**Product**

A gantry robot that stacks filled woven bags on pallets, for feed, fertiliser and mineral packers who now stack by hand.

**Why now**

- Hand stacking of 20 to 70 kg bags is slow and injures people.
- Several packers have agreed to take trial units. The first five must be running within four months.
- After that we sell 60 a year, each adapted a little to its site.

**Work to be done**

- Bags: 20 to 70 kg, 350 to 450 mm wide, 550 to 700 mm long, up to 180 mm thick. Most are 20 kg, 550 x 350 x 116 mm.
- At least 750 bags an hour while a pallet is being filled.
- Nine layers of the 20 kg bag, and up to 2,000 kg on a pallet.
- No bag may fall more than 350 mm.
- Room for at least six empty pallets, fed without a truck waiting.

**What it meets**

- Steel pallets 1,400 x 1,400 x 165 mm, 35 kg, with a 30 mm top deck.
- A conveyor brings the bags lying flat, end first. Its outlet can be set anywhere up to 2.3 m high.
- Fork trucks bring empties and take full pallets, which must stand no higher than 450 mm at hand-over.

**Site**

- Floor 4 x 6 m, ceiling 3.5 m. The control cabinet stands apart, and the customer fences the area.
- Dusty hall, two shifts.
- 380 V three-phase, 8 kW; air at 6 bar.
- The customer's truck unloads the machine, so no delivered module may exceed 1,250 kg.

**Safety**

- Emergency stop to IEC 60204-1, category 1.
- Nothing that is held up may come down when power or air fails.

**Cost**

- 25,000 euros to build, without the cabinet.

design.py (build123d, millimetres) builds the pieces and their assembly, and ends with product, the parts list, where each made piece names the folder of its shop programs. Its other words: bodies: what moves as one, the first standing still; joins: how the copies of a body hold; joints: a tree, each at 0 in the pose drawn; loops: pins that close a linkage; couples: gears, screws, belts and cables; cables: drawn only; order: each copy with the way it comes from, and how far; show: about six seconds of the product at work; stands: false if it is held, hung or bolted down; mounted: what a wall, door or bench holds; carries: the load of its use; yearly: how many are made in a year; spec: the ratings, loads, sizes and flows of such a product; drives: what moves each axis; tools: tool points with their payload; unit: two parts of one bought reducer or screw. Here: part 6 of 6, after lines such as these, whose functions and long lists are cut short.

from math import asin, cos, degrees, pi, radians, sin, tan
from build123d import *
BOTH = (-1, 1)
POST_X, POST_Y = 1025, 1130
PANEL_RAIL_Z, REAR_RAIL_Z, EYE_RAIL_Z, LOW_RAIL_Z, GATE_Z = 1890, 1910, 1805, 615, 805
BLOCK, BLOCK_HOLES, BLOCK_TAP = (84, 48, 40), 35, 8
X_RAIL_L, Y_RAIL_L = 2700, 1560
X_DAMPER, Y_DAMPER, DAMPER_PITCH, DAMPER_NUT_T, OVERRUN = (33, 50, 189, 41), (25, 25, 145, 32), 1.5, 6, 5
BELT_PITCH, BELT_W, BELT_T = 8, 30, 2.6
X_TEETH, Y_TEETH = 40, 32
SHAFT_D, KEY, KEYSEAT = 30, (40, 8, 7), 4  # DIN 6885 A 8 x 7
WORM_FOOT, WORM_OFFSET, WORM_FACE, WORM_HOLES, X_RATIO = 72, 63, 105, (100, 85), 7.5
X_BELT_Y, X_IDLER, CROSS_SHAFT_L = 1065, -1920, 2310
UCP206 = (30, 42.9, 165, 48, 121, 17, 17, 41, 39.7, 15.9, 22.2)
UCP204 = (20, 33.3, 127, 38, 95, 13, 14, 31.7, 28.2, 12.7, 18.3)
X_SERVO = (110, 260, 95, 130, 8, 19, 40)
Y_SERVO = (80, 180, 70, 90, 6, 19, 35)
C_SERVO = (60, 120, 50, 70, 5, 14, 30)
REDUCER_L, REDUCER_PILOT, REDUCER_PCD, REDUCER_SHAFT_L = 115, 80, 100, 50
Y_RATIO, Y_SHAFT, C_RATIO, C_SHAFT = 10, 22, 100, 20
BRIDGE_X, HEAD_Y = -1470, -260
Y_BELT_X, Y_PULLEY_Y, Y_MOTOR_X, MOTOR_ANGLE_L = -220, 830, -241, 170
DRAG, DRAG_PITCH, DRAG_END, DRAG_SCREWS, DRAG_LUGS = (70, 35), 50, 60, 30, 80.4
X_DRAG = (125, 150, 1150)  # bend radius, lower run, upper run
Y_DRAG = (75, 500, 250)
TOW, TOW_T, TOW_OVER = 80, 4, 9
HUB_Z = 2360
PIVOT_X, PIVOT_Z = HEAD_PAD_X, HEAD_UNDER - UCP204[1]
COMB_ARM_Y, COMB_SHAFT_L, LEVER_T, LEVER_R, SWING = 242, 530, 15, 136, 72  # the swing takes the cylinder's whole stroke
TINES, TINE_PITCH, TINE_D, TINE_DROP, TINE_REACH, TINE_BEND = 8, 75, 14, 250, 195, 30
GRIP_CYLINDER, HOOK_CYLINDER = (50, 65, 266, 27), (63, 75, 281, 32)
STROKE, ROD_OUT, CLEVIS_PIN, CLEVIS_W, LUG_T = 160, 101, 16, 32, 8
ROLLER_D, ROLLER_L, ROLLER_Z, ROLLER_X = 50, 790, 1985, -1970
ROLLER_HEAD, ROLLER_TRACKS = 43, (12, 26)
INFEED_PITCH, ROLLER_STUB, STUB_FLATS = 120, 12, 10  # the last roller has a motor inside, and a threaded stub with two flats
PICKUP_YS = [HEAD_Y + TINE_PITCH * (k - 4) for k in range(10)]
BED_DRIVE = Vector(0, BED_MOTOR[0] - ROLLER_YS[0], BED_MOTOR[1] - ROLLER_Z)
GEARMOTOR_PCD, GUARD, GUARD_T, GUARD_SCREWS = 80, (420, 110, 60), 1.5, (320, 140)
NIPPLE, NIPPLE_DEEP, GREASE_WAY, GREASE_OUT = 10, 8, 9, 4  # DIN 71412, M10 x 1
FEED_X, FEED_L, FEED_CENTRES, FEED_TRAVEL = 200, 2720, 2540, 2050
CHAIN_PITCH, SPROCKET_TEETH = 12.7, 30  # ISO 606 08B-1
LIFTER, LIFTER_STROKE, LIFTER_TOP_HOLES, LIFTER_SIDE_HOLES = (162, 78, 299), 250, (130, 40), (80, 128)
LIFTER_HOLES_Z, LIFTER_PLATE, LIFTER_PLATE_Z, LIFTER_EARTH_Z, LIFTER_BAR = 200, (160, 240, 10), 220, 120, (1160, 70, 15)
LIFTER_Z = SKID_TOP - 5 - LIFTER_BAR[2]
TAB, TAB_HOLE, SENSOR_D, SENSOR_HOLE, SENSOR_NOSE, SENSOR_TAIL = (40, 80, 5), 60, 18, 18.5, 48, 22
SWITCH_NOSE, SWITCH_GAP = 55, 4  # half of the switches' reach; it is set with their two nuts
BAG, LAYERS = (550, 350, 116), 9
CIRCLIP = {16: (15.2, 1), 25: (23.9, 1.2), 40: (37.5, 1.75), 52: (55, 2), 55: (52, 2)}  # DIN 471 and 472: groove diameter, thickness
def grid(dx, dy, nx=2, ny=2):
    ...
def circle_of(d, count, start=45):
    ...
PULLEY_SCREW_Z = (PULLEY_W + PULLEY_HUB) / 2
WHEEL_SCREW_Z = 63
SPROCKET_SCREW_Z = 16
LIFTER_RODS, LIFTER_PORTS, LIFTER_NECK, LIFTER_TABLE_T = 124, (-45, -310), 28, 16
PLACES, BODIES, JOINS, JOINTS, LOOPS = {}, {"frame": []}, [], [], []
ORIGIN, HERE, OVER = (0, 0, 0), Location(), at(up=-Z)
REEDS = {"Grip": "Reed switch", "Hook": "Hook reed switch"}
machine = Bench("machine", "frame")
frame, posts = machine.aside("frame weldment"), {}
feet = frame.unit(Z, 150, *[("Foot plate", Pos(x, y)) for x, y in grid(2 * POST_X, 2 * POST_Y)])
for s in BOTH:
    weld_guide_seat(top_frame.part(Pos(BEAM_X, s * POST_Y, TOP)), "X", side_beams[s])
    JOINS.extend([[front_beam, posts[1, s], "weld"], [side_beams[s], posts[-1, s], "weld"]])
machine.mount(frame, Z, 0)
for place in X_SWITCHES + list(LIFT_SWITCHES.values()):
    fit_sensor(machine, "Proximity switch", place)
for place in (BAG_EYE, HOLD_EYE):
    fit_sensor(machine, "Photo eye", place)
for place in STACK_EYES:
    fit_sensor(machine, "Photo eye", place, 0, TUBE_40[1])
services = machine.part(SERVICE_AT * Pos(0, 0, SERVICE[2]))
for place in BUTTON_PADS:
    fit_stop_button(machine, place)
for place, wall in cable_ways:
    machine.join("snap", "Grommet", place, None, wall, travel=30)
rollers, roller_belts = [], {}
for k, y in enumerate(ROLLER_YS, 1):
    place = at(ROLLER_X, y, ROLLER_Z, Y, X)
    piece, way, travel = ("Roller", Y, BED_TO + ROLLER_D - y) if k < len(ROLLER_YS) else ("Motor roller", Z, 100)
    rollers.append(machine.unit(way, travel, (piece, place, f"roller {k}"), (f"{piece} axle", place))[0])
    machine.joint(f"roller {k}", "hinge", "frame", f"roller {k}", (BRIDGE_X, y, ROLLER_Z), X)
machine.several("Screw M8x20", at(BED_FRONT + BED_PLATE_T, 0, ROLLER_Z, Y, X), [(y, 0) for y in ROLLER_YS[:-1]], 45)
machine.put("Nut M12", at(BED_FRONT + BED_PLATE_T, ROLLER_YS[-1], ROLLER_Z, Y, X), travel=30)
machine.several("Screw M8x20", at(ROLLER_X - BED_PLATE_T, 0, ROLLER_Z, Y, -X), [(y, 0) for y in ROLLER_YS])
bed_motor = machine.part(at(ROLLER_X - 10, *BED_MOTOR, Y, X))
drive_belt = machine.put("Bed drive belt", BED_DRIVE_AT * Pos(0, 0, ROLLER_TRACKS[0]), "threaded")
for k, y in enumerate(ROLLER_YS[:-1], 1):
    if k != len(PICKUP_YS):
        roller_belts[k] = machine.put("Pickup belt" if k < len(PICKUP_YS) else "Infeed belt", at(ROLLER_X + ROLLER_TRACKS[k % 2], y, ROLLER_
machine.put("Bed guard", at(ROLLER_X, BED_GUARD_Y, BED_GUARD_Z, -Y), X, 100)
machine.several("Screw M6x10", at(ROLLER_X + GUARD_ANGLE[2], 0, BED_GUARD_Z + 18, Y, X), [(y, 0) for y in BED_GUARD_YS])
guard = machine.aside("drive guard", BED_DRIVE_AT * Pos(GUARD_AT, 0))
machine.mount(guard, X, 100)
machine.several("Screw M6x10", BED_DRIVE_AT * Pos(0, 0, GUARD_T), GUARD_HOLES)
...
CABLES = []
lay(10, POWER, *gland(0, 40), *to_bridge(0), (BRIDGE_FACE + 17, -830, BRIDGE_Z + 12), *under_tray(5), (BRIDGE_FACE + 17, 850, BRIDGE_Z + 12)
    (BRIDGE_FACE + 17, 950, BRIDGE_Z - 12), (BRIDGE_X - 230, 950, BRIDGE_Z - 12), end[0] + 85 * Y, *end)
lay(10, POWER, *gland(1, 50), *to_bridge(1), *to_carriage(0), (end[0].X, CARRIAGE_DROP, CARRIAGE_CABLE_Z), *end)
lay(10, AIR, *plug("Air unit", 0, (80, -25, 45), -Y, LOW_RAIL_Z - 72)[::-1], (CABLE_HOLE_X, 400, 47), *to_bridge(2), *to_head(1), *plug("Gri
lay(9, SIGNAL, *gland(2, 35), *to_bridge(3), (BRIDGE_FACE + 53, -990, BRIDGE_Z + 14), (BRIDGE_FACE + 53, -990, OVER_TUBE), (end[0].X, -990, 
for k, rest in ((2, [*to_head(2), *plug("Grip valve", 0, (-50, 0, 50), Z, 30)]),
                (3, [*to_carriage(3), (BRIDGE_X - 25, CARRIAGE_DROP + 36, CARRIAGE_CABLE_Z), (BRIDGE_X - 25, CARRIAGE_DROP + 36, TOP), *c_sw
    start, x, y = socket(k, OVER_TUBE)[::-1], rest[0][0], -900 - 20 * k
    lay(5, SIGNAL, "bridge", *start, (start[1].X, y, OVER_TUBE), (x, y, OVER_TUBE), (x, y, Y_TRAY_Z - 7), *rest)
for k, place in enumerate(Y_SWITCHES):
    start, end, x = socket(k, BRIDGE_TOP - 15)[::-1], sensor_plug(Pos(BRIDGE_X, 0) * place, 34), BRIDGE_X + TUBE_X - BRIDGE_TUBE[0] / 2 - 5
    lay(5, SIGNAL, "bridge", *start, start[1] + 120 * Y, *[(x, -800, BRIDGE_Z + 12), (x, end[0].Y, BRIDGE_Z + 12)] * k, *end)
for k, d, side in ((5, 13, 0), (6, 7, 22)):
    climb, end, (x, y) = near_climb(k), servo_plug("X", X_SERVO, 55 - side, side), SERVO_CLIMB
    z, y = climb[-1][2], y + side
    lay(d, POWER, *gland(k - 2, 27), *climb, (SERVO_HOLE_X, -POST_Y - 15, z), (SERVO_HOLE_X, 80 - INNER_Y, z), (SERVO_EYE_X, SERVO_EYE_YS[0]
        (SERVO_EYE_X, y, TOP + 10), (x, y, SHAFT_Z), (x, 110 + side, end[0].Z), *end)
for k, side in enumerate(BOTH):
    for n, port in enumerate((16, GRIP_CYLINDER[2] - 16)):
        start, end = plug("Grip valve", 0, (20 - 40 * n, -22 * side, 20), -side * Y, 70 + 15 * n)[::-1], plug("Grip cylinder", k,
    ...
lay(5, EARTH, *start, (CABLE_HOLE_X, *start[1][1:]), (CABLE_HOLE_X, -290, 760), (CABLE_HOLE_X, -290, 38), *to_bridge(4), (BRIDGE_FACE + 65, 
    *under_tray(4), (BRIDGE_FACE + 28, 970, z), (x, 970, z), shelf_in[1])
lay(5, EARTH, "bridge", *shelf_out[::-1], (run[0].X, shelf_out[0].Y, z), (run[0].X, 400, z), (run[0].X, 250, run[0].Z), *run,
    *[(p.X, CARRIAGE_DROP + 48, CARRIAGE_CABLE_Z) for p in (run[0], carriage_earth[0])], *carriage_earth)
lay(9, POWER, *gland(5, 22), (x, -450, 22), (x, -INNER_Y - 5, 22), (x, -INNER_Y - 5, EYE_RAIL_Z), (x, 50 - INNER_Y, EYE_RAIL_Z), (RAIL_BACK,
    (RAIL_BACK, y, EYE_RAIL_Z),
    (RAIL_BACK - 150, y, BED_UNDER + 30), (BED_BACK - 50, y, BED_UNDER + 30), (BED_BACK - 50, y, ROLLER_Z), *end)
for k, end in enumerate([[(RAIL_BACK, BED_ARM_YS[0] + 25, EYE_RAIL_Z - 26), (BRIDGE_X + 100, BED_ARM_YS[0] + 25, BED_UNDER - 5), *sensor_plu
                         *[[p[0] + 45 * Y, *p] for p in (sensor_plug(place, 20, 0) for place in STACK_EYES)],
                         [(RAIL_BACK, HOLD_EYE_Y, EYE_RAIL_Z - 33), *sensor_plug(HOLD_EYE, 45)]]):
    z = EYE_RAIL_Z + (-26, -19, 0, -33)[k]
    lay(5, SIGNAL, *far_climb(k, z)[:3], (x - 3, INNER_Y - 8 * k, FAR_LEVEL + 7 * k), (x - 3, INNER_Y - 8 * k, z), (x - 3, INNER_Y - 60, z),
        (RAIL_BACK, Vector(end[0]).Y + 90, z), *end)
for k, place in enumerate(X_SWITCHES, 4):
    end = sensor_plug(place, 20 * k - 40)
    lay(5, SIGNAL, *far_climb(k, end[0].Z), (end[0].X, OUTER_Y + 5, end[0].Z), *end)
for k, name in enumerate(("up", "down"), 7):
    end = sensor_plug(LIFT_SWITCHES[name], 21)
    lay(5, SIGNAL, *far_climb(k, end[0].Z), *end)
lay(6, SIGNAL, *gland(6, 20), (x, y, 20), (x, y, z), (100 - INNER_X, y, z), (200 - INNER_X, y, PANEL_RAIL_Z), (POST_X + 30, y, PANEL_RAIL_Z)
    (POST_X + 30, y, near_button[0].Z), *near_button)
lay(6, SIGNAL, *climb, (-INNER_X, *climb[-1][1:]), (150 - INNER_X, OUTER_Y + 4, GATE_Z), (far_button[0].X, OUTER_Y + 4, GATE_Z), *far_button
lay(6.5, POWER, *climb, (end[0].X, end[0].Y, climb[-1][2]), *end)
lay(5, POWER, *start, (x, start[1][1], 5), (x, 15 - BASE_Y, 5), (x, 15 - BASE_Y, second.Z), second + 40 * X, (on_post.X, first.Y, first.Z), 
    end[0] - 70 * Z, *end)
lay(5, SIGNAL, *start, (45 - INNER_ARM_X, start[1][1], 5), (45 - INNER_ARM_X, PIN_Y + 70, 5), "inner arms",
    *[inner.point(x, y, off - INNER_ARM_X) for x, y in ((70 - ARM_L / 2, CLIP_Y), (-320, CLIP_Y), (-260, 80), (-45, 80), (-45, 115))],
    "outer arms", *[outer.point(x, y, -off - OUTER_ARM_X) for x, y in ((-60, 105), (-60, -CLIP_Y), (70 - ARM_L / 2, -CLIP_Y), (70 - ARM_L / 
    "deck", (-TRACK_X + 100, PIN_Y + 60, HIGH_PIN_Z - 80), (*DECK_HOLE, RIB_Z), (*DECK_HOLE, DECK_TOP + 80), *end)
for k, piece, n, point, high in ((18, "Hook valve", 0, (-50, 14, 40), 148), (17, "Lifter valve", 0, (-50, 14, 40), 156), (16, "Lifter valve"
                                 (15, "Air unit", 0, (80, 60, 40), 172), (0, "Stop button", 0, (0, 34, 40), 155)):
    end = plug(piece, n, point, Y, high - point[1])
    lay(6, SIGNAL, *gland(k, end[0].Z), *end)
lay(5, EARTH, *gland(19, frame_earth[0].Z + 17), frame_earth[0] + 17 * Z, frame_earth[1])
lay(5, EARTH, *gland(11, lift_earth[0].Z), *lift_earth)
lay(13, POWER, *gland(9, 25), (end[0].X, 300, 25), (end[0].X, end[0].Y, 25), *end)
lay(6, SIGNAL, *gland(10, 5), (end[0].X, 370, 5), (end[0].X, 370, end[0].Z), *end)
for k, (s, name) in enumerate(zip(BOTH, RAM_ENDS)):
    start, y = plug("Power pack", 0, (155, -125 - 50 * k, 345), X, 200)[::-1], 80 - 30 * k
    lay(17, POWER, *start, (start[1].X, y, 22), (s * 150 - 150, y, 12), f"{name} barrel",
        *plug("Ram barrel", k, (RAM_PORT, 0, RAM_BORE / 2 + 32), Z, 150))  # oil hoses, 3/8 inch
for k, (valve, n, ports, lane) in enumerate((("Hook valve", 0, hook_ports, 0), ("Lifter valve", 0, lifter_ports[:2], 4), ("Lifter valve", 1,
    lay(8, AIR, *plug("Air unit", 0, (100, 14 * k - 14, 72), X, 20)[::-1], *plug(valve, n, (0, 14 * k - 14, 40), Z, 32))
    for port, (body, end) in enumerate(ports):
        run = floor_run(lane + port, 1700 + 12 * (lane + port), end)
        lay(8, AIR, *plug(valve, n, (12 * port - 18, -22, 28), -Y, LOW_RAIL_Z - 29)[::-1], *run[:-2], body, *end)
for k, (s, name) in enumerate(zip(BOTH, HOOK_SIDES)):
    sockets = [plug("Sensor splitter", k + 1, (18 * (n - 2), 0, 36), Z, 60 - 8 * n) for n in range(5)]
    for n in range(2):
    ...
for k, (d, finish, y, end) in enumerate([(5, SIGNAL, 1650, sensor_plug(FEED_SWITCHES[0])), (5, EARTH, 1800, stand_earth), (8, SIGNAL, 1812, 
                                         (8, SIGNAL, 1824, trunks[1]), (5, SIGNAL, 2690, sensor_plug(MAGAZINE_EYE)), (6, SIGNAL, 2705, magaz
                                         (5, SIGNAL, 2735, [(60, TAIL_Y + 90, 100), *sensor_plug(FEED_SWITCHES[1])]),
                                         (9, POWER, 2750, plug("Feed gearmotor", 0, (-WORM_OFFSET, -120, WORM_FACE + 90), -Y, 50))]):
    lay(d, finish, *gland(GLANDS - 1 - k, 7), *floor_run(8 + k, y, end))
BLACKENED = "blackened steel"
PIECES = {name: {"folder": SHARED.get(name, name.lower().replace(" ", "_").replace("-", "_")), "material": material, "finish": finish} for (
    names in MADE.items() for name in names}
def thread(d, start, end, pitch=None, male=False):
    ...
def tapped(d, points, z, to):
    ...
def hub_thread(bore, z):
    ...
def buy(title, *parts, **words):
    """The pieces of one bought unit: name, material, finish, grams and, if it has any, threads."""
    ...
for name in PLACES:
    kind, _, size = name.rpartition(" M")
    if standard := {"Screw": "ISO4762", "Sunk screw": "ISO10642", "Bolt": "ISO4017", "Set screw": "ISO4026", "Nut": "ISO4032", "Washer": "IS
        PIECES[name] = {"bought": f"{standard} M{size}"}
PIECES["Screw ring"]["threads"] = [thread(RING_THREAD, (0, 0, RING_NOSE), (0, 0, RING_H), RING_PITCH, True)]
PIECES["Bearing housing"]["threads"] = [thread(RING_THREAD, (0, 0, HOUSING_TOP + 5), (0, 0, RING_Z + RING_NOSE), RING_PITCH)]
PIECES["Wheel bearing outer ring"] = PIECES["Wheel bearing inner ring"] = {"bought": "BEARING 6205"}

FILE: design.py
STEEL, ALUMINIUM, RUBBER, NYLON = ("steel", "bright steel"), ("aluminium", "anodised aluminium"), ("rubber", "black rubber"), ("PA6-GF30", "black plastic")
for size, standard, grams in ((16, 471, 1), (25, 471, 2), (40, 471, 7), (52, 472, 10), (55, 471, 11)):
    buy(f"circlip DIN {standard} {size} x {CIRCLIP[size][1]}", (f"Circlip {size}", "spring steel", BLACKENED, grams), flexible=True)
buy("parallel key DIN 6885 A 8 x 7 x 40", ("Key 8x7", *STEEL, 17))
buy("parallel key DIN 6885 A 10 x 8 x 36", ("Key 10x8", *STEEL, 21))
buy("clevis pin 16 x 32 with circlip groove", ("Clevis pin", *STEEL, 67))
buy("clevis pin 16 x 38 with circlip groove", ("Rear eye pin", *STEEL, 77))
buy("bearing lock nut KM6, M30 x 1.5, self-locking", ("Lock nut", *STEEL, 43, [thread(30, ORIGIN, (0, 0, 7), 1.5)]))
ZINC = ("steel", "zinc steel")
buy("blind rivet nut M6, flat head, sheet 3-5.5, steel", ("Rivet nut", *ZINC, 5, tapped(6, [(0, 0)], -10, -16.5)))
buy("rubber-lined cable clip for a 5 mm cable and an M5 screw", ("Cable clip", *ZINC, 5))
buy("crimp ring terminal M6, 4-6 mm2, for the earth lead", ("Earth lug", "copper", "tin", 2))
buy("grease nipple M10x1, DIN 71412 A, straight", ("Grease nipple", *ZINC, 6, [thread(NIPPLE, ORIGIN, (0, 0, -5.5), 1, True)]))
buy("steel spacer sleeve 8.4 x 12 x 18", ("Shoe sleeve", *STEEL, 8))
buy("self-adhesive cable tie mount 25 x 25 with its tie", ("Tie mount", "PA6", "white plastic", 2))
buy("chain wear strip, PE-UHMW in a steel profile, 30 x 11, cut and drilled to order", ("Wear strip", "HDPE", "#2f6b45 plastic", 1900))
buy("taper roller bearing 32008, 40 x 68 x 19", ("Taper bearing cup", *STEEL, 80), ("Taper bearing cone", *STEEL, 200))
buy("rotary shaft seal 40 x 56 x 7, type A, NBR", ("Lip seal", "rubber NBR", "black rubber", 12))
buy("sponge rubber glazing strip 4 x 3, EPDM", ("Window gasket", "rubber EPDM", "light grey rubber", 20))
for axis, (d, stroke, length, _), joules, grams in (("X", X_DAMPER, 620, (640, 25)), ("Y", Y_DAMPER, 136, (320, 17))):
    buy(f"hydraulic shock absorber M{d} x {DAMPER_PITCH}, stroke {stroke}, {joules} J",
        (f"{axis} shock absorber", "steel", BLACKENED, grams[0], [thread(d, (0, 0, -stroke - 10), (0, 0, -length), DAMPER_PITCH, True)]))
    buy(f"thin lock nut M{d} x {DAMPER_PITCH}", (f"{axis} absorber nut", "steel", BLACKENED, grams[1], [thread(d, ORIGIN, (0, 0, DAMPER_NUT_T), DAMPER_PITCH)]))
buy("open rubber grommet for a 50 hole, groove 6", ("Grommet", *RUBBER, 12))
for size, name, grams in ((UCP206, "UCP206", (1100, 200)), (UCP204, "UCP204", (560, 100))):
    buy(f"housed ball bearing {name}, bore {size[0]}", (f"Pillow block {size[0]}", "cast iron", "#d8dadd paint", grams[0]),
        (f"Pillow block {size[0]} ring", *STEEL, grams[1], [thread(6, (size[8] / 2, 0, size[10] - 4), (size[0] / 2, 0, size[10] - 4))]))
for axis, rail, teeth, bore, screw_z, centres, chain in (("X", X_RAIL_L, X_TEETH, SHAFT_D, PULLEY_SCREW_Z, POST_X - X_IDLER, X_DRAG),
    ("Y", Y_RAIL_L, Y_TEETH, Y_SHAFT, 0, 2 * Y_PULLEY_Y, Y_DRAG)):
    belt_l, chain_l = 2 * centres + teeth * BELT_PITCH, round(pi * chain[0] + sum(chain[1:]), -1)
    buy(f"profile rail and carriage 25, standard, {rail} long, 26.5 kN", (f"{axis} rail", "bearing steel", "ground steel", round(3.2 * rail)),
        (f"{axis} guide block", "bearing steel", "ground steel", 510, tapped(6, grid(BLOCK_HOLES, BLOCK_HOLES), BLOCK[2], BLOCK[2] - BLOCK_TAP)))
    buy(f"timing pulley HTD 8M, {teeth} teeth, 30 mm belt, bore {bore}, keyway", (f"{axis} pulley", *ALUMINIUM, 17 * teeth, hub_thread(bore, screw_z)))
    buy(f"timing idler HTD 8M, {teeth} teeth, 30 mm belt, on two ball bearings, bore 20", (f"{axis} idler", *ALUMINIUM, 17 * teeth), (f"{axis} idler core", *STEEL, 190))
    # Cut from the roll, with its ends in the clamps; it is drawn as a closed loop
    buy(f"timing belt HTD 8M, 30 wide, steel cords, {belt_l} long", (f"{axis} belt", "TPU", "#d9d4c8 plastic", round(0.15 * belt_l)), flexible=True)
    buy(f"drag chain 25 x 57, R{chain[0]}, {chain_l:.0f} long, with end lugs", (f"{axis} drag chain lug", *NYLON, 25, tapped(5, grid(DRAG_SCREWS, 0, 2, 1), 0, 18)),
        (f"{axis} drag chain", *NYLON, round(0.85 * chain_l),
         tapped(6, [(DRAG_END / 2 - chain[2] + x, y) for x, y in grid(DRAG_SCREWS, DRAG_SCREWS)], 2 * chain[0] + DRAG[1] + TOW_OVER, 2 * chain[0] + DRAG[1] - 3)))
buy("toothed clamp plate HTD 8M, 30 mm belt", ("Belt clamp", *ALUMINIUM, 95))
for axis, size, watts, torque, brake, grams in (("X", X_SERVO, 1800, 6, 8, (5800, 2100)), ("Y", Y_SERVO, 750, 2.4, 3.2, (2600, 900)), ("C", C_SERVO, 400, 1.27, 0, (900, 400))):
    buy(f"AC servo motor 220 V {watts} W, {torque} N m, 3000 rpm, flange {size[0]}, with absolute encoder" + f" and spring brake {brake} N m" * bool(brake),
        (f"{axis} servo", "aluminium", "#26262b paint", grams[0]), (f"{axis} servo rotor", *STEEL, grams[1]))
for axis, size, title, grams in (("Y", Y_SERVO, f"size 90, {Y_RATIO}:1, keyed shaft {Y_SHAFT} in taper roller bearings, 3250 N radial", 2400),
                                 ("C", C_SERVO, f"size 80, {C_RATIO}:1, keyed shaft {C_SHAFT}", 1500)):
    buy(f"planetary reducer, {title}", (f"{axis} reducer", *ALUMINIUM, grams,
        tapped(6, circle_of(REDUCER_PCD, 4), 0, 14) + tapped(size[4], circle_of(size[3], 4), REDUCER_L, REDUCER_L - 14)),
        (f"{axis} reducer sun", *STEEL, 280), (f"{axis} reducer carrier", *STEEL, 820))
buy(f"worm gearbox, size 63, {X_RATIO}:1, hollow shaft 30, servo flange 110", ("X worm", *STEEL, 700), ("X worm wheel", *STEEL, 2300, hub_thread(SHAFT_D, WHEEL_SCREW_Z)),
    ("X gearbox", "aluminium", "#dfe2e6 paint", 3200, tapped(8, grid(*WORM_HOLES), -WORM_FOOT, 15 - WORM_FOOT) + tapped(8,
    [(x - WORM_OFFSET, y) for x, y in circle_of(X_SERVO[3], 4)], WORM_FACE, WORM_FACE - 16)))
buy("worm gear motor, size 63, 40:1, 380 V 550 W, 35 rpm, 105 N m, hollow shaft 30, with torque arm", ("Feed gearmotor", "aluminium", "#55657a paint", 14000),
    ("Feed gearmotor wheel", *STEEL, 2300, hub_thread(SHAFT_D, WHEEL_SCREW_Z)))
buy("helical gear motor 7.5:1, 380 V 370 W, 375 rpm, 8.8 N m", ("Bed gearmotor", "aluminium", "#7d838c paint", 7000, tapped(6, circle_of(GEARMOTOR_PCD, 4), 0, -12)),
    ("Bed gearmotor shaft", *STEEL, 1100))
buy("ribbed belt pulley PJ, 43 across, bore 18, keyway", ("Bed pulley", *STEEL, 290, hub_thread(18, 16)))
for name, centres in (("Bed drive belt", BED_DRIVE.length), ("Pickup belt", TINE_PITCH), ("Infeed belt", INFEED_PITCH)):
    buy(f"elastic ribbed belt 4 PJ {2 * centres + pi * ROLLER_HEAD:.0f}", (name, *RUBBER, round(centres / 20 + 3)), flexible=True)
buy("conveyor roller 50 x 1.5 on ball bearings, 790 long, PJ drive head, axle tapped M8", ("Roller", "steel", "zinc steel", 1600),
    ("Roller axle", *STEEL, 950, tapped(8, [(0, 0)], 0, 18) + tapped(8, [(0, 0)], ROLLER_L, ROLLER_L - 18)))
buy("motor roller 50, 380 V 120 W, 1 m/s, 2.4 N m, 790 long, PJ drive head", ("Motor roller", "steel", "zinc steel", 1900),
    ("Motor roller axle", *STEEL, 3000, tapped(8, [(0, 0)], 0, 18) + [thread(ROLLER_STUB, (0, 0, ROLLER_L), (0, 0, ROLLER_L + 22), male=True)]))
buy(f"sprocket 08B-1, {SPROCKET_TEETH} teeth, bore 30, keyway 8", ("Sprocket", "steel", BLACKENED, 860, hub_thread(SHAFT_D, SPROCKET_SCREW_Z)))
buy(f"roller chain 08B-1, simplex, {round(2 * FEED_CENTRES / CHAIN_PITCH) + SPROCKET_TEETH} pitches", ("Feed chain", "steel", BLACKENED, 3780))
buy("connecting link 08B-1 with upright two-hole attachment plates", ("Link plate", "steel", BLACKENED, 8))
LIFTER_THREADS = [thread(10, (x, s * LIFTER[1] / 2, LIFTER_HOLES_Z - LIFTER_Z + z), (x, s * (LIFTER[1] / 2 - 20), LIFTER_HOLES_Z - LIFTER_Z + z)) for s in BOTH for x,
    z in grid(*LIFTER_SIDE_HOLES)]
buy(f"guided air cylinder 63 x {LIFTER_STROKE}, 1870 N at 6 bar, with reed switches, pilot check valves and flow controls", ("Stack lifter", *ALUMINIUM, 7000, LIFTER_THREADS),
    ("Stack lifter table", *STEEL, 5100, tapped(10, grid(*LIFTER_TOP_HOLES), 0, -LIFTER_TABLE_T)), ("Lifter reed switch", *NYLON, 3))
for kind, size, push, grams in (("Grip", GRIP_CYLINDER, 1178, (1600, 1050)), ("Hook", HOOK_CYLINDER, 1870, (2300, 1200))):
    buy(f"ISO air cylinder {size[0]} x {STROKE}, {push} N at 6 bar, with reed switches, spherical rear eye MP6, rod fork, pilot check valves and flow controls",
        (f"{kind} cylinder", *ALUMINIUM, grams[0]), (f"{kind} cylinder rod", "steel", "chrome", grams[1]), (REEDS[kind], *NYLON, 3))
buy("hydraulic lift cylinder, bore 100, rod 56, stroke 300, 180 bar, with greased eyes and hose-burst valve", ("Ram barrel", "steel", "#2a2526 paint", 17700),
    ("Ram rod", "steel", "chrome", 14300))
buy("hydraulic power pack 380 V 4 kW, 16 l/min, relief 120 bar, 55 l tank, check valve, lowering valve shut without current, compensated lowering flow control 15 l/min",
    ("Power pack", "steel", "#55657a paint", 75000))

for title, name, nose in (("inductive proximity sensor M18 x 1, 8 mm", "Proximity switch", SWITCH_NOSE), ("diffuse photoelectric sensor M18 x 1", "Photo eye", SENSOR_NOSE)):
    buy(f"{title}, 24 V PNP", (name, "brass", "nickel", 60, [thread(SENSOR_D, (0, 0, 4 - nose), (0, 0, SENSOR_TAIL - 11), 1, True)]))
buy("sensor lock nut M18 x 1", ("Sensor nut", "brass", "nickel", 8, [thread(SENSOR_D, ORIGIN, (0, 0, 4), 1)]))
buy("terminal box 500 x 200 x 120 with earth stud, glands, 160 terminals, seven keyed motor sockets 380 V and 220 V 35 A, three screened encoder sockets "
    "and keyed 24 V signal and stop circuit connectors", ("Terminal box", "steel", "#cfd0cb paint", 9000))
buy("sensor splitter box, five M12 sockets, 24 V", ("Sensor splitter", *NYLON, 160))
buy("air filter, regulator and oiler G1/4 with gauge, lockable shut-off valve, solenoid dump and soft-start valve 24 V 3 W and four outlets", ("Air unit", *ALUMINIUM, 1500))
buy("solenoid valve 5/3, G1/4, two coils 24 V 3 W, spring centred with both lines vented", *[(f"{kind} valve", *ALUMINIUM, 450) for kind in ("Grip", "Hook", "Lifter")])
buy("emergency stop station, 40 mm mushroom, two break contacts", ("Stop button", "PC", "yellow plastic", 200))
buy("filled woven sack, 20 kg", ("Bag", "PP", "#1f9a50 plastic", 20000), prop=True)
buy("steel tube pallet 1330 x 1400", ("Pallet", "steel", "#c9c8cb paint", 38000), prop=True)
buy("galvanised steel pallet 1400 x 1400", ("Empty pallet", "steel", "#aeaeb0 paint", 35000), prop=True)


def belted(follows, drive, between, band, **words):
    return {"follows": follows, "drive": drive, "between": between, "belt": band, **words}


INFEED_DRIVE = f"roller {len(rollers)}"
SHOW_RISE = EYE_RAIL_Z - STACK_TOP
SHOW_DROP = round(BAG_Z - STACK_TOP - SHOW_RISE - 1)

product = {
    "name": "Four-post gantry bag palletizer",
    "yearly": 60,
    "pieces": PIECES,
    "bodies": BODIES,
    "joins": JOINS,
    "joints": JOINTS,
    "loops": LOOPS,
    "couples": [
        belted("cross shaft", "X", ["X pulley-2", x_clamp], "X belt-2", ratio=360 / (X_TEETH * BELT_PITCH)),
        belted("X near idler", "cross shaft", [x_idlers[0], "X pulley-1"], "X belt-1"),
        belted("X far idler", "cross shaft", [x_idlers[1], "X pulley-2"], "X belt-2"),
        {"follows": "X rotor", "drive": "cross shaft", "ratio": X_RATIO, "between": ["X worm-1", "X worm wheel-1"], "unit": True},
        belted("Y pulley", "Y", ["Y pulley-1", y_clamp], "Y belt-1", ratio=360 / (Y_TEETH * BELT_PITCH)),
        belted("Y idler", "Y pulley", [y_idler, "Y pulley-1"], "Y belt-1"),
        {"follows": "Y rotor", "drive": "Y pulley", "ratio": Y_RATIO, "between": [y_sun, "Y reducer carrier-1"], "unit": True},
        {"follows": "C rotor", "drive": "C", "ratio": C_RATIO, "between": [c_sun, "C reducer carrier-1"], "unit": True},
        belted("feed shaft", "pallet feed", [sprockets["feed shaft"], link_plates[0]], feed_chain, ratio=360 / (SPROCKET_TEETH * CHAIN_PITCH)),
        belted("return shaft", "feed shaft", list(sprockets.values()), feed_chain),
        belted("roller 1", "bed drive", [rollers[0], "Bed pulley-1"], drive_belt),
        *[belted(f"roller {k + 1}", f"roller {k}", [rollers[k], rollers[k - 1]], roller_belts[k]) for k in range(1, len(PICKUP_YS))],
        *[belted(f"roller {k}", f"roller {k + 1}", [rollers[k - 1], rollers[k]], roller_belts[k]) for k in range(len(rollers) - 1, len(PICKUP_YS), -1)],
    ],
    "drives": [
        # Only friction holds a bag lengthwise, so the controller keeps X and Y together under 2.5 m/s2 while one is carried
        {"joint": "X", "by": ["X servo-1", "X servo rotor-1"], "rated": 780, "peak": 1180, "speed": 2000, "brake": True},  # 6 N m x 7.5 x 0.88 on a radius of 51
        {"joint": "Y", "by": ["Y servo-1", "Y servo rotor-1"], "rated": 550, "peak": 1100, "speed": 1200, "brake": True},  # 2.4 N m x 10 x 0.95 on a radius of 41
        {"joint": "C", "by": ["C servo-1", "C servo rotor-1"], "rated": 40, "peak": 100, "speed": 180},
        *[{"joint": name, "by": air_cylinders[name], "rated": 108, "peak": 129, "speed": 230} for name in HALVES],  # opening and shutting, at 6 bar
        # Both rams at 120 bar, at the top and at the bottom; one is named for the pair, and the brake is the power pack's check valve
        {"joint": "lift", "by": rams[0], "rated": 37300, "peak": 66600, "speed": 3, "brake": True},
        {"joint": "pallet feed", "by": ["Feed gearmotor-1", "Feed gearmotor wheel-1"], "rated": 1650, "peak": 2600, "speed": 220},
        *[{"joint": name, "by": air_cylinders[name], "rated": 185, "peak": 185, "speed": 70} for name in HOOK_SIDES],
        *[{"joint": name, "by": parts, "rated": 1600, "peak": 1870, "speed": 100} for name, parts in lifters.items()],
        {"joint": "bed drive", "by": ["Bed gearmotor-1", "Bed gearmotor shaft-1"], "rated": 8.8, "peak": 16, "speed": 2250},
        {"joint": INFEED_DRIVE, "by": ["Motor roller axle-1", "Motor roller-1"], "rated": 2.4, "peak": 4.5, "speed": 2250},
    ],
    "tools": [{"on": head_plate, "at": [BRIDGE_X, HEAD_Y, HUB_Z + PIVOT_Z - TINE_DROP + BAG[2] / 2], "payload_kg": 70}],
    # Supplies. Drives, inverters, contactors, PLC and safety relay are in the control cabinet. On the terminal box, each of the seven motors has a keyed socket
    # of its own (three phases of 35 A, earth, two brake contacts), each encoder a screened M23 socket, the signals one of 64 poles, the stop circuit one of 10.
    #   380 V three-phase, 16 A breaker: power pack 8.8 A (contactor and overload relay, 4 x 2.5 mm2, 13 across); feed motor 1.6 A and bed motor 1 A
    #     (an inverter each, 4 x 1 mm2, 9 across); motor roller 0.4 A (an inverter, 4 x 0.5 mm2, 6.5 across)
    #   220 V three-phase from a 4 kVA transformer, 16 A slow breaker: X servo 6 A, 18 A peak (2 kW drive with braking resistor, 4 x 2.5 mm2 and two brake cores,
    #     13 across; encoder cable 7 across); Y servo 4 A, 12 A peak and C servo 2.8 A, 8.4 A peak (750 W and 400 W drives; motor, encoder and Y's brake in one cable, 10 across)
    #   24 V, 10 A, from a switching supply: eleven proximity switches; those on bridge
    #     and head go through a splitter and its 9 mm trunk, those of hooks and lifters through two more; the gripper's four share its valve's eight-core lead
    #   24 V through the safety relay's contacts, then PLC outputs: both servo brakes (by relays), the four air valves, the dump valve and the lowering valve
    #   Earth: each motor by its cable's fourth core; frame, bridge, carriage, lift and magazine by 6 mm2 to a screw of their own
    #   Air, 6 bar, through the air unit and its dump valve to the four valves
    # Stop: the four buttons lie in series on both channels of the safety relay (6 across). It drops pump, inverters and all valves at once: the lowering valve shuts,
    # the air valves centre, the supply is dumped, and the check valves in the ports hold each cylinder where it is. The servos brake at full torque, and after 0.6 s
    # lose it and their brakes close (IEC 60204-1, stop category 1). In a power cut the spring brakes stop X and Y; the shock absorbers take what runs past an end.
    "cables": CABLES,
    "order": machine.steps,
    "show": [
        {"move": {"lift": lift_angle(SHOW_RISE), "bed drive": 720}, "seconds": 1.5},
        {"move": {"X": 1018, INFEED_DRIVE: 1440}, "seconds": 1.3},
        {"move": {"Y": 402, "C": 90}, "seconds": 1},
        {"move": {"front comb": SWING, "rear comb": SWING}, "seconds": 0.5},
        {"move": {"bag drop": SHOW_DROP}, "seconds": 0.3},
        {"move": {"lift": lift_angle(SHOW_RISE - BAG[2]), "bag drop": SHOW_DROP + BAG[2], "bed drive": 1440}, "seconds": 1},
        {"move": {"front comb": 0, "rear comb": 0}, "seconds": 0.5},
    ],
    # The deck takes 2000 kg: nine layers of ten 20 kg bags, or fewer of the large ones, such as seven layers of five at 50 kg
    "carries": [{"on": [deck_plate], "newtons": 20000}, {"on": [f"Tine-{k + 1}" for k in range(2 * TINES)], "newtons": 700}],
    "stands": False,
    "mounted": feet + packers + soles + stand_feet + ["Power pack-1"],  # the soles only bear on the floor, and have no anchors
    "spec": {"volts": 380, "watts": 8000, "grams": 2050000},
}
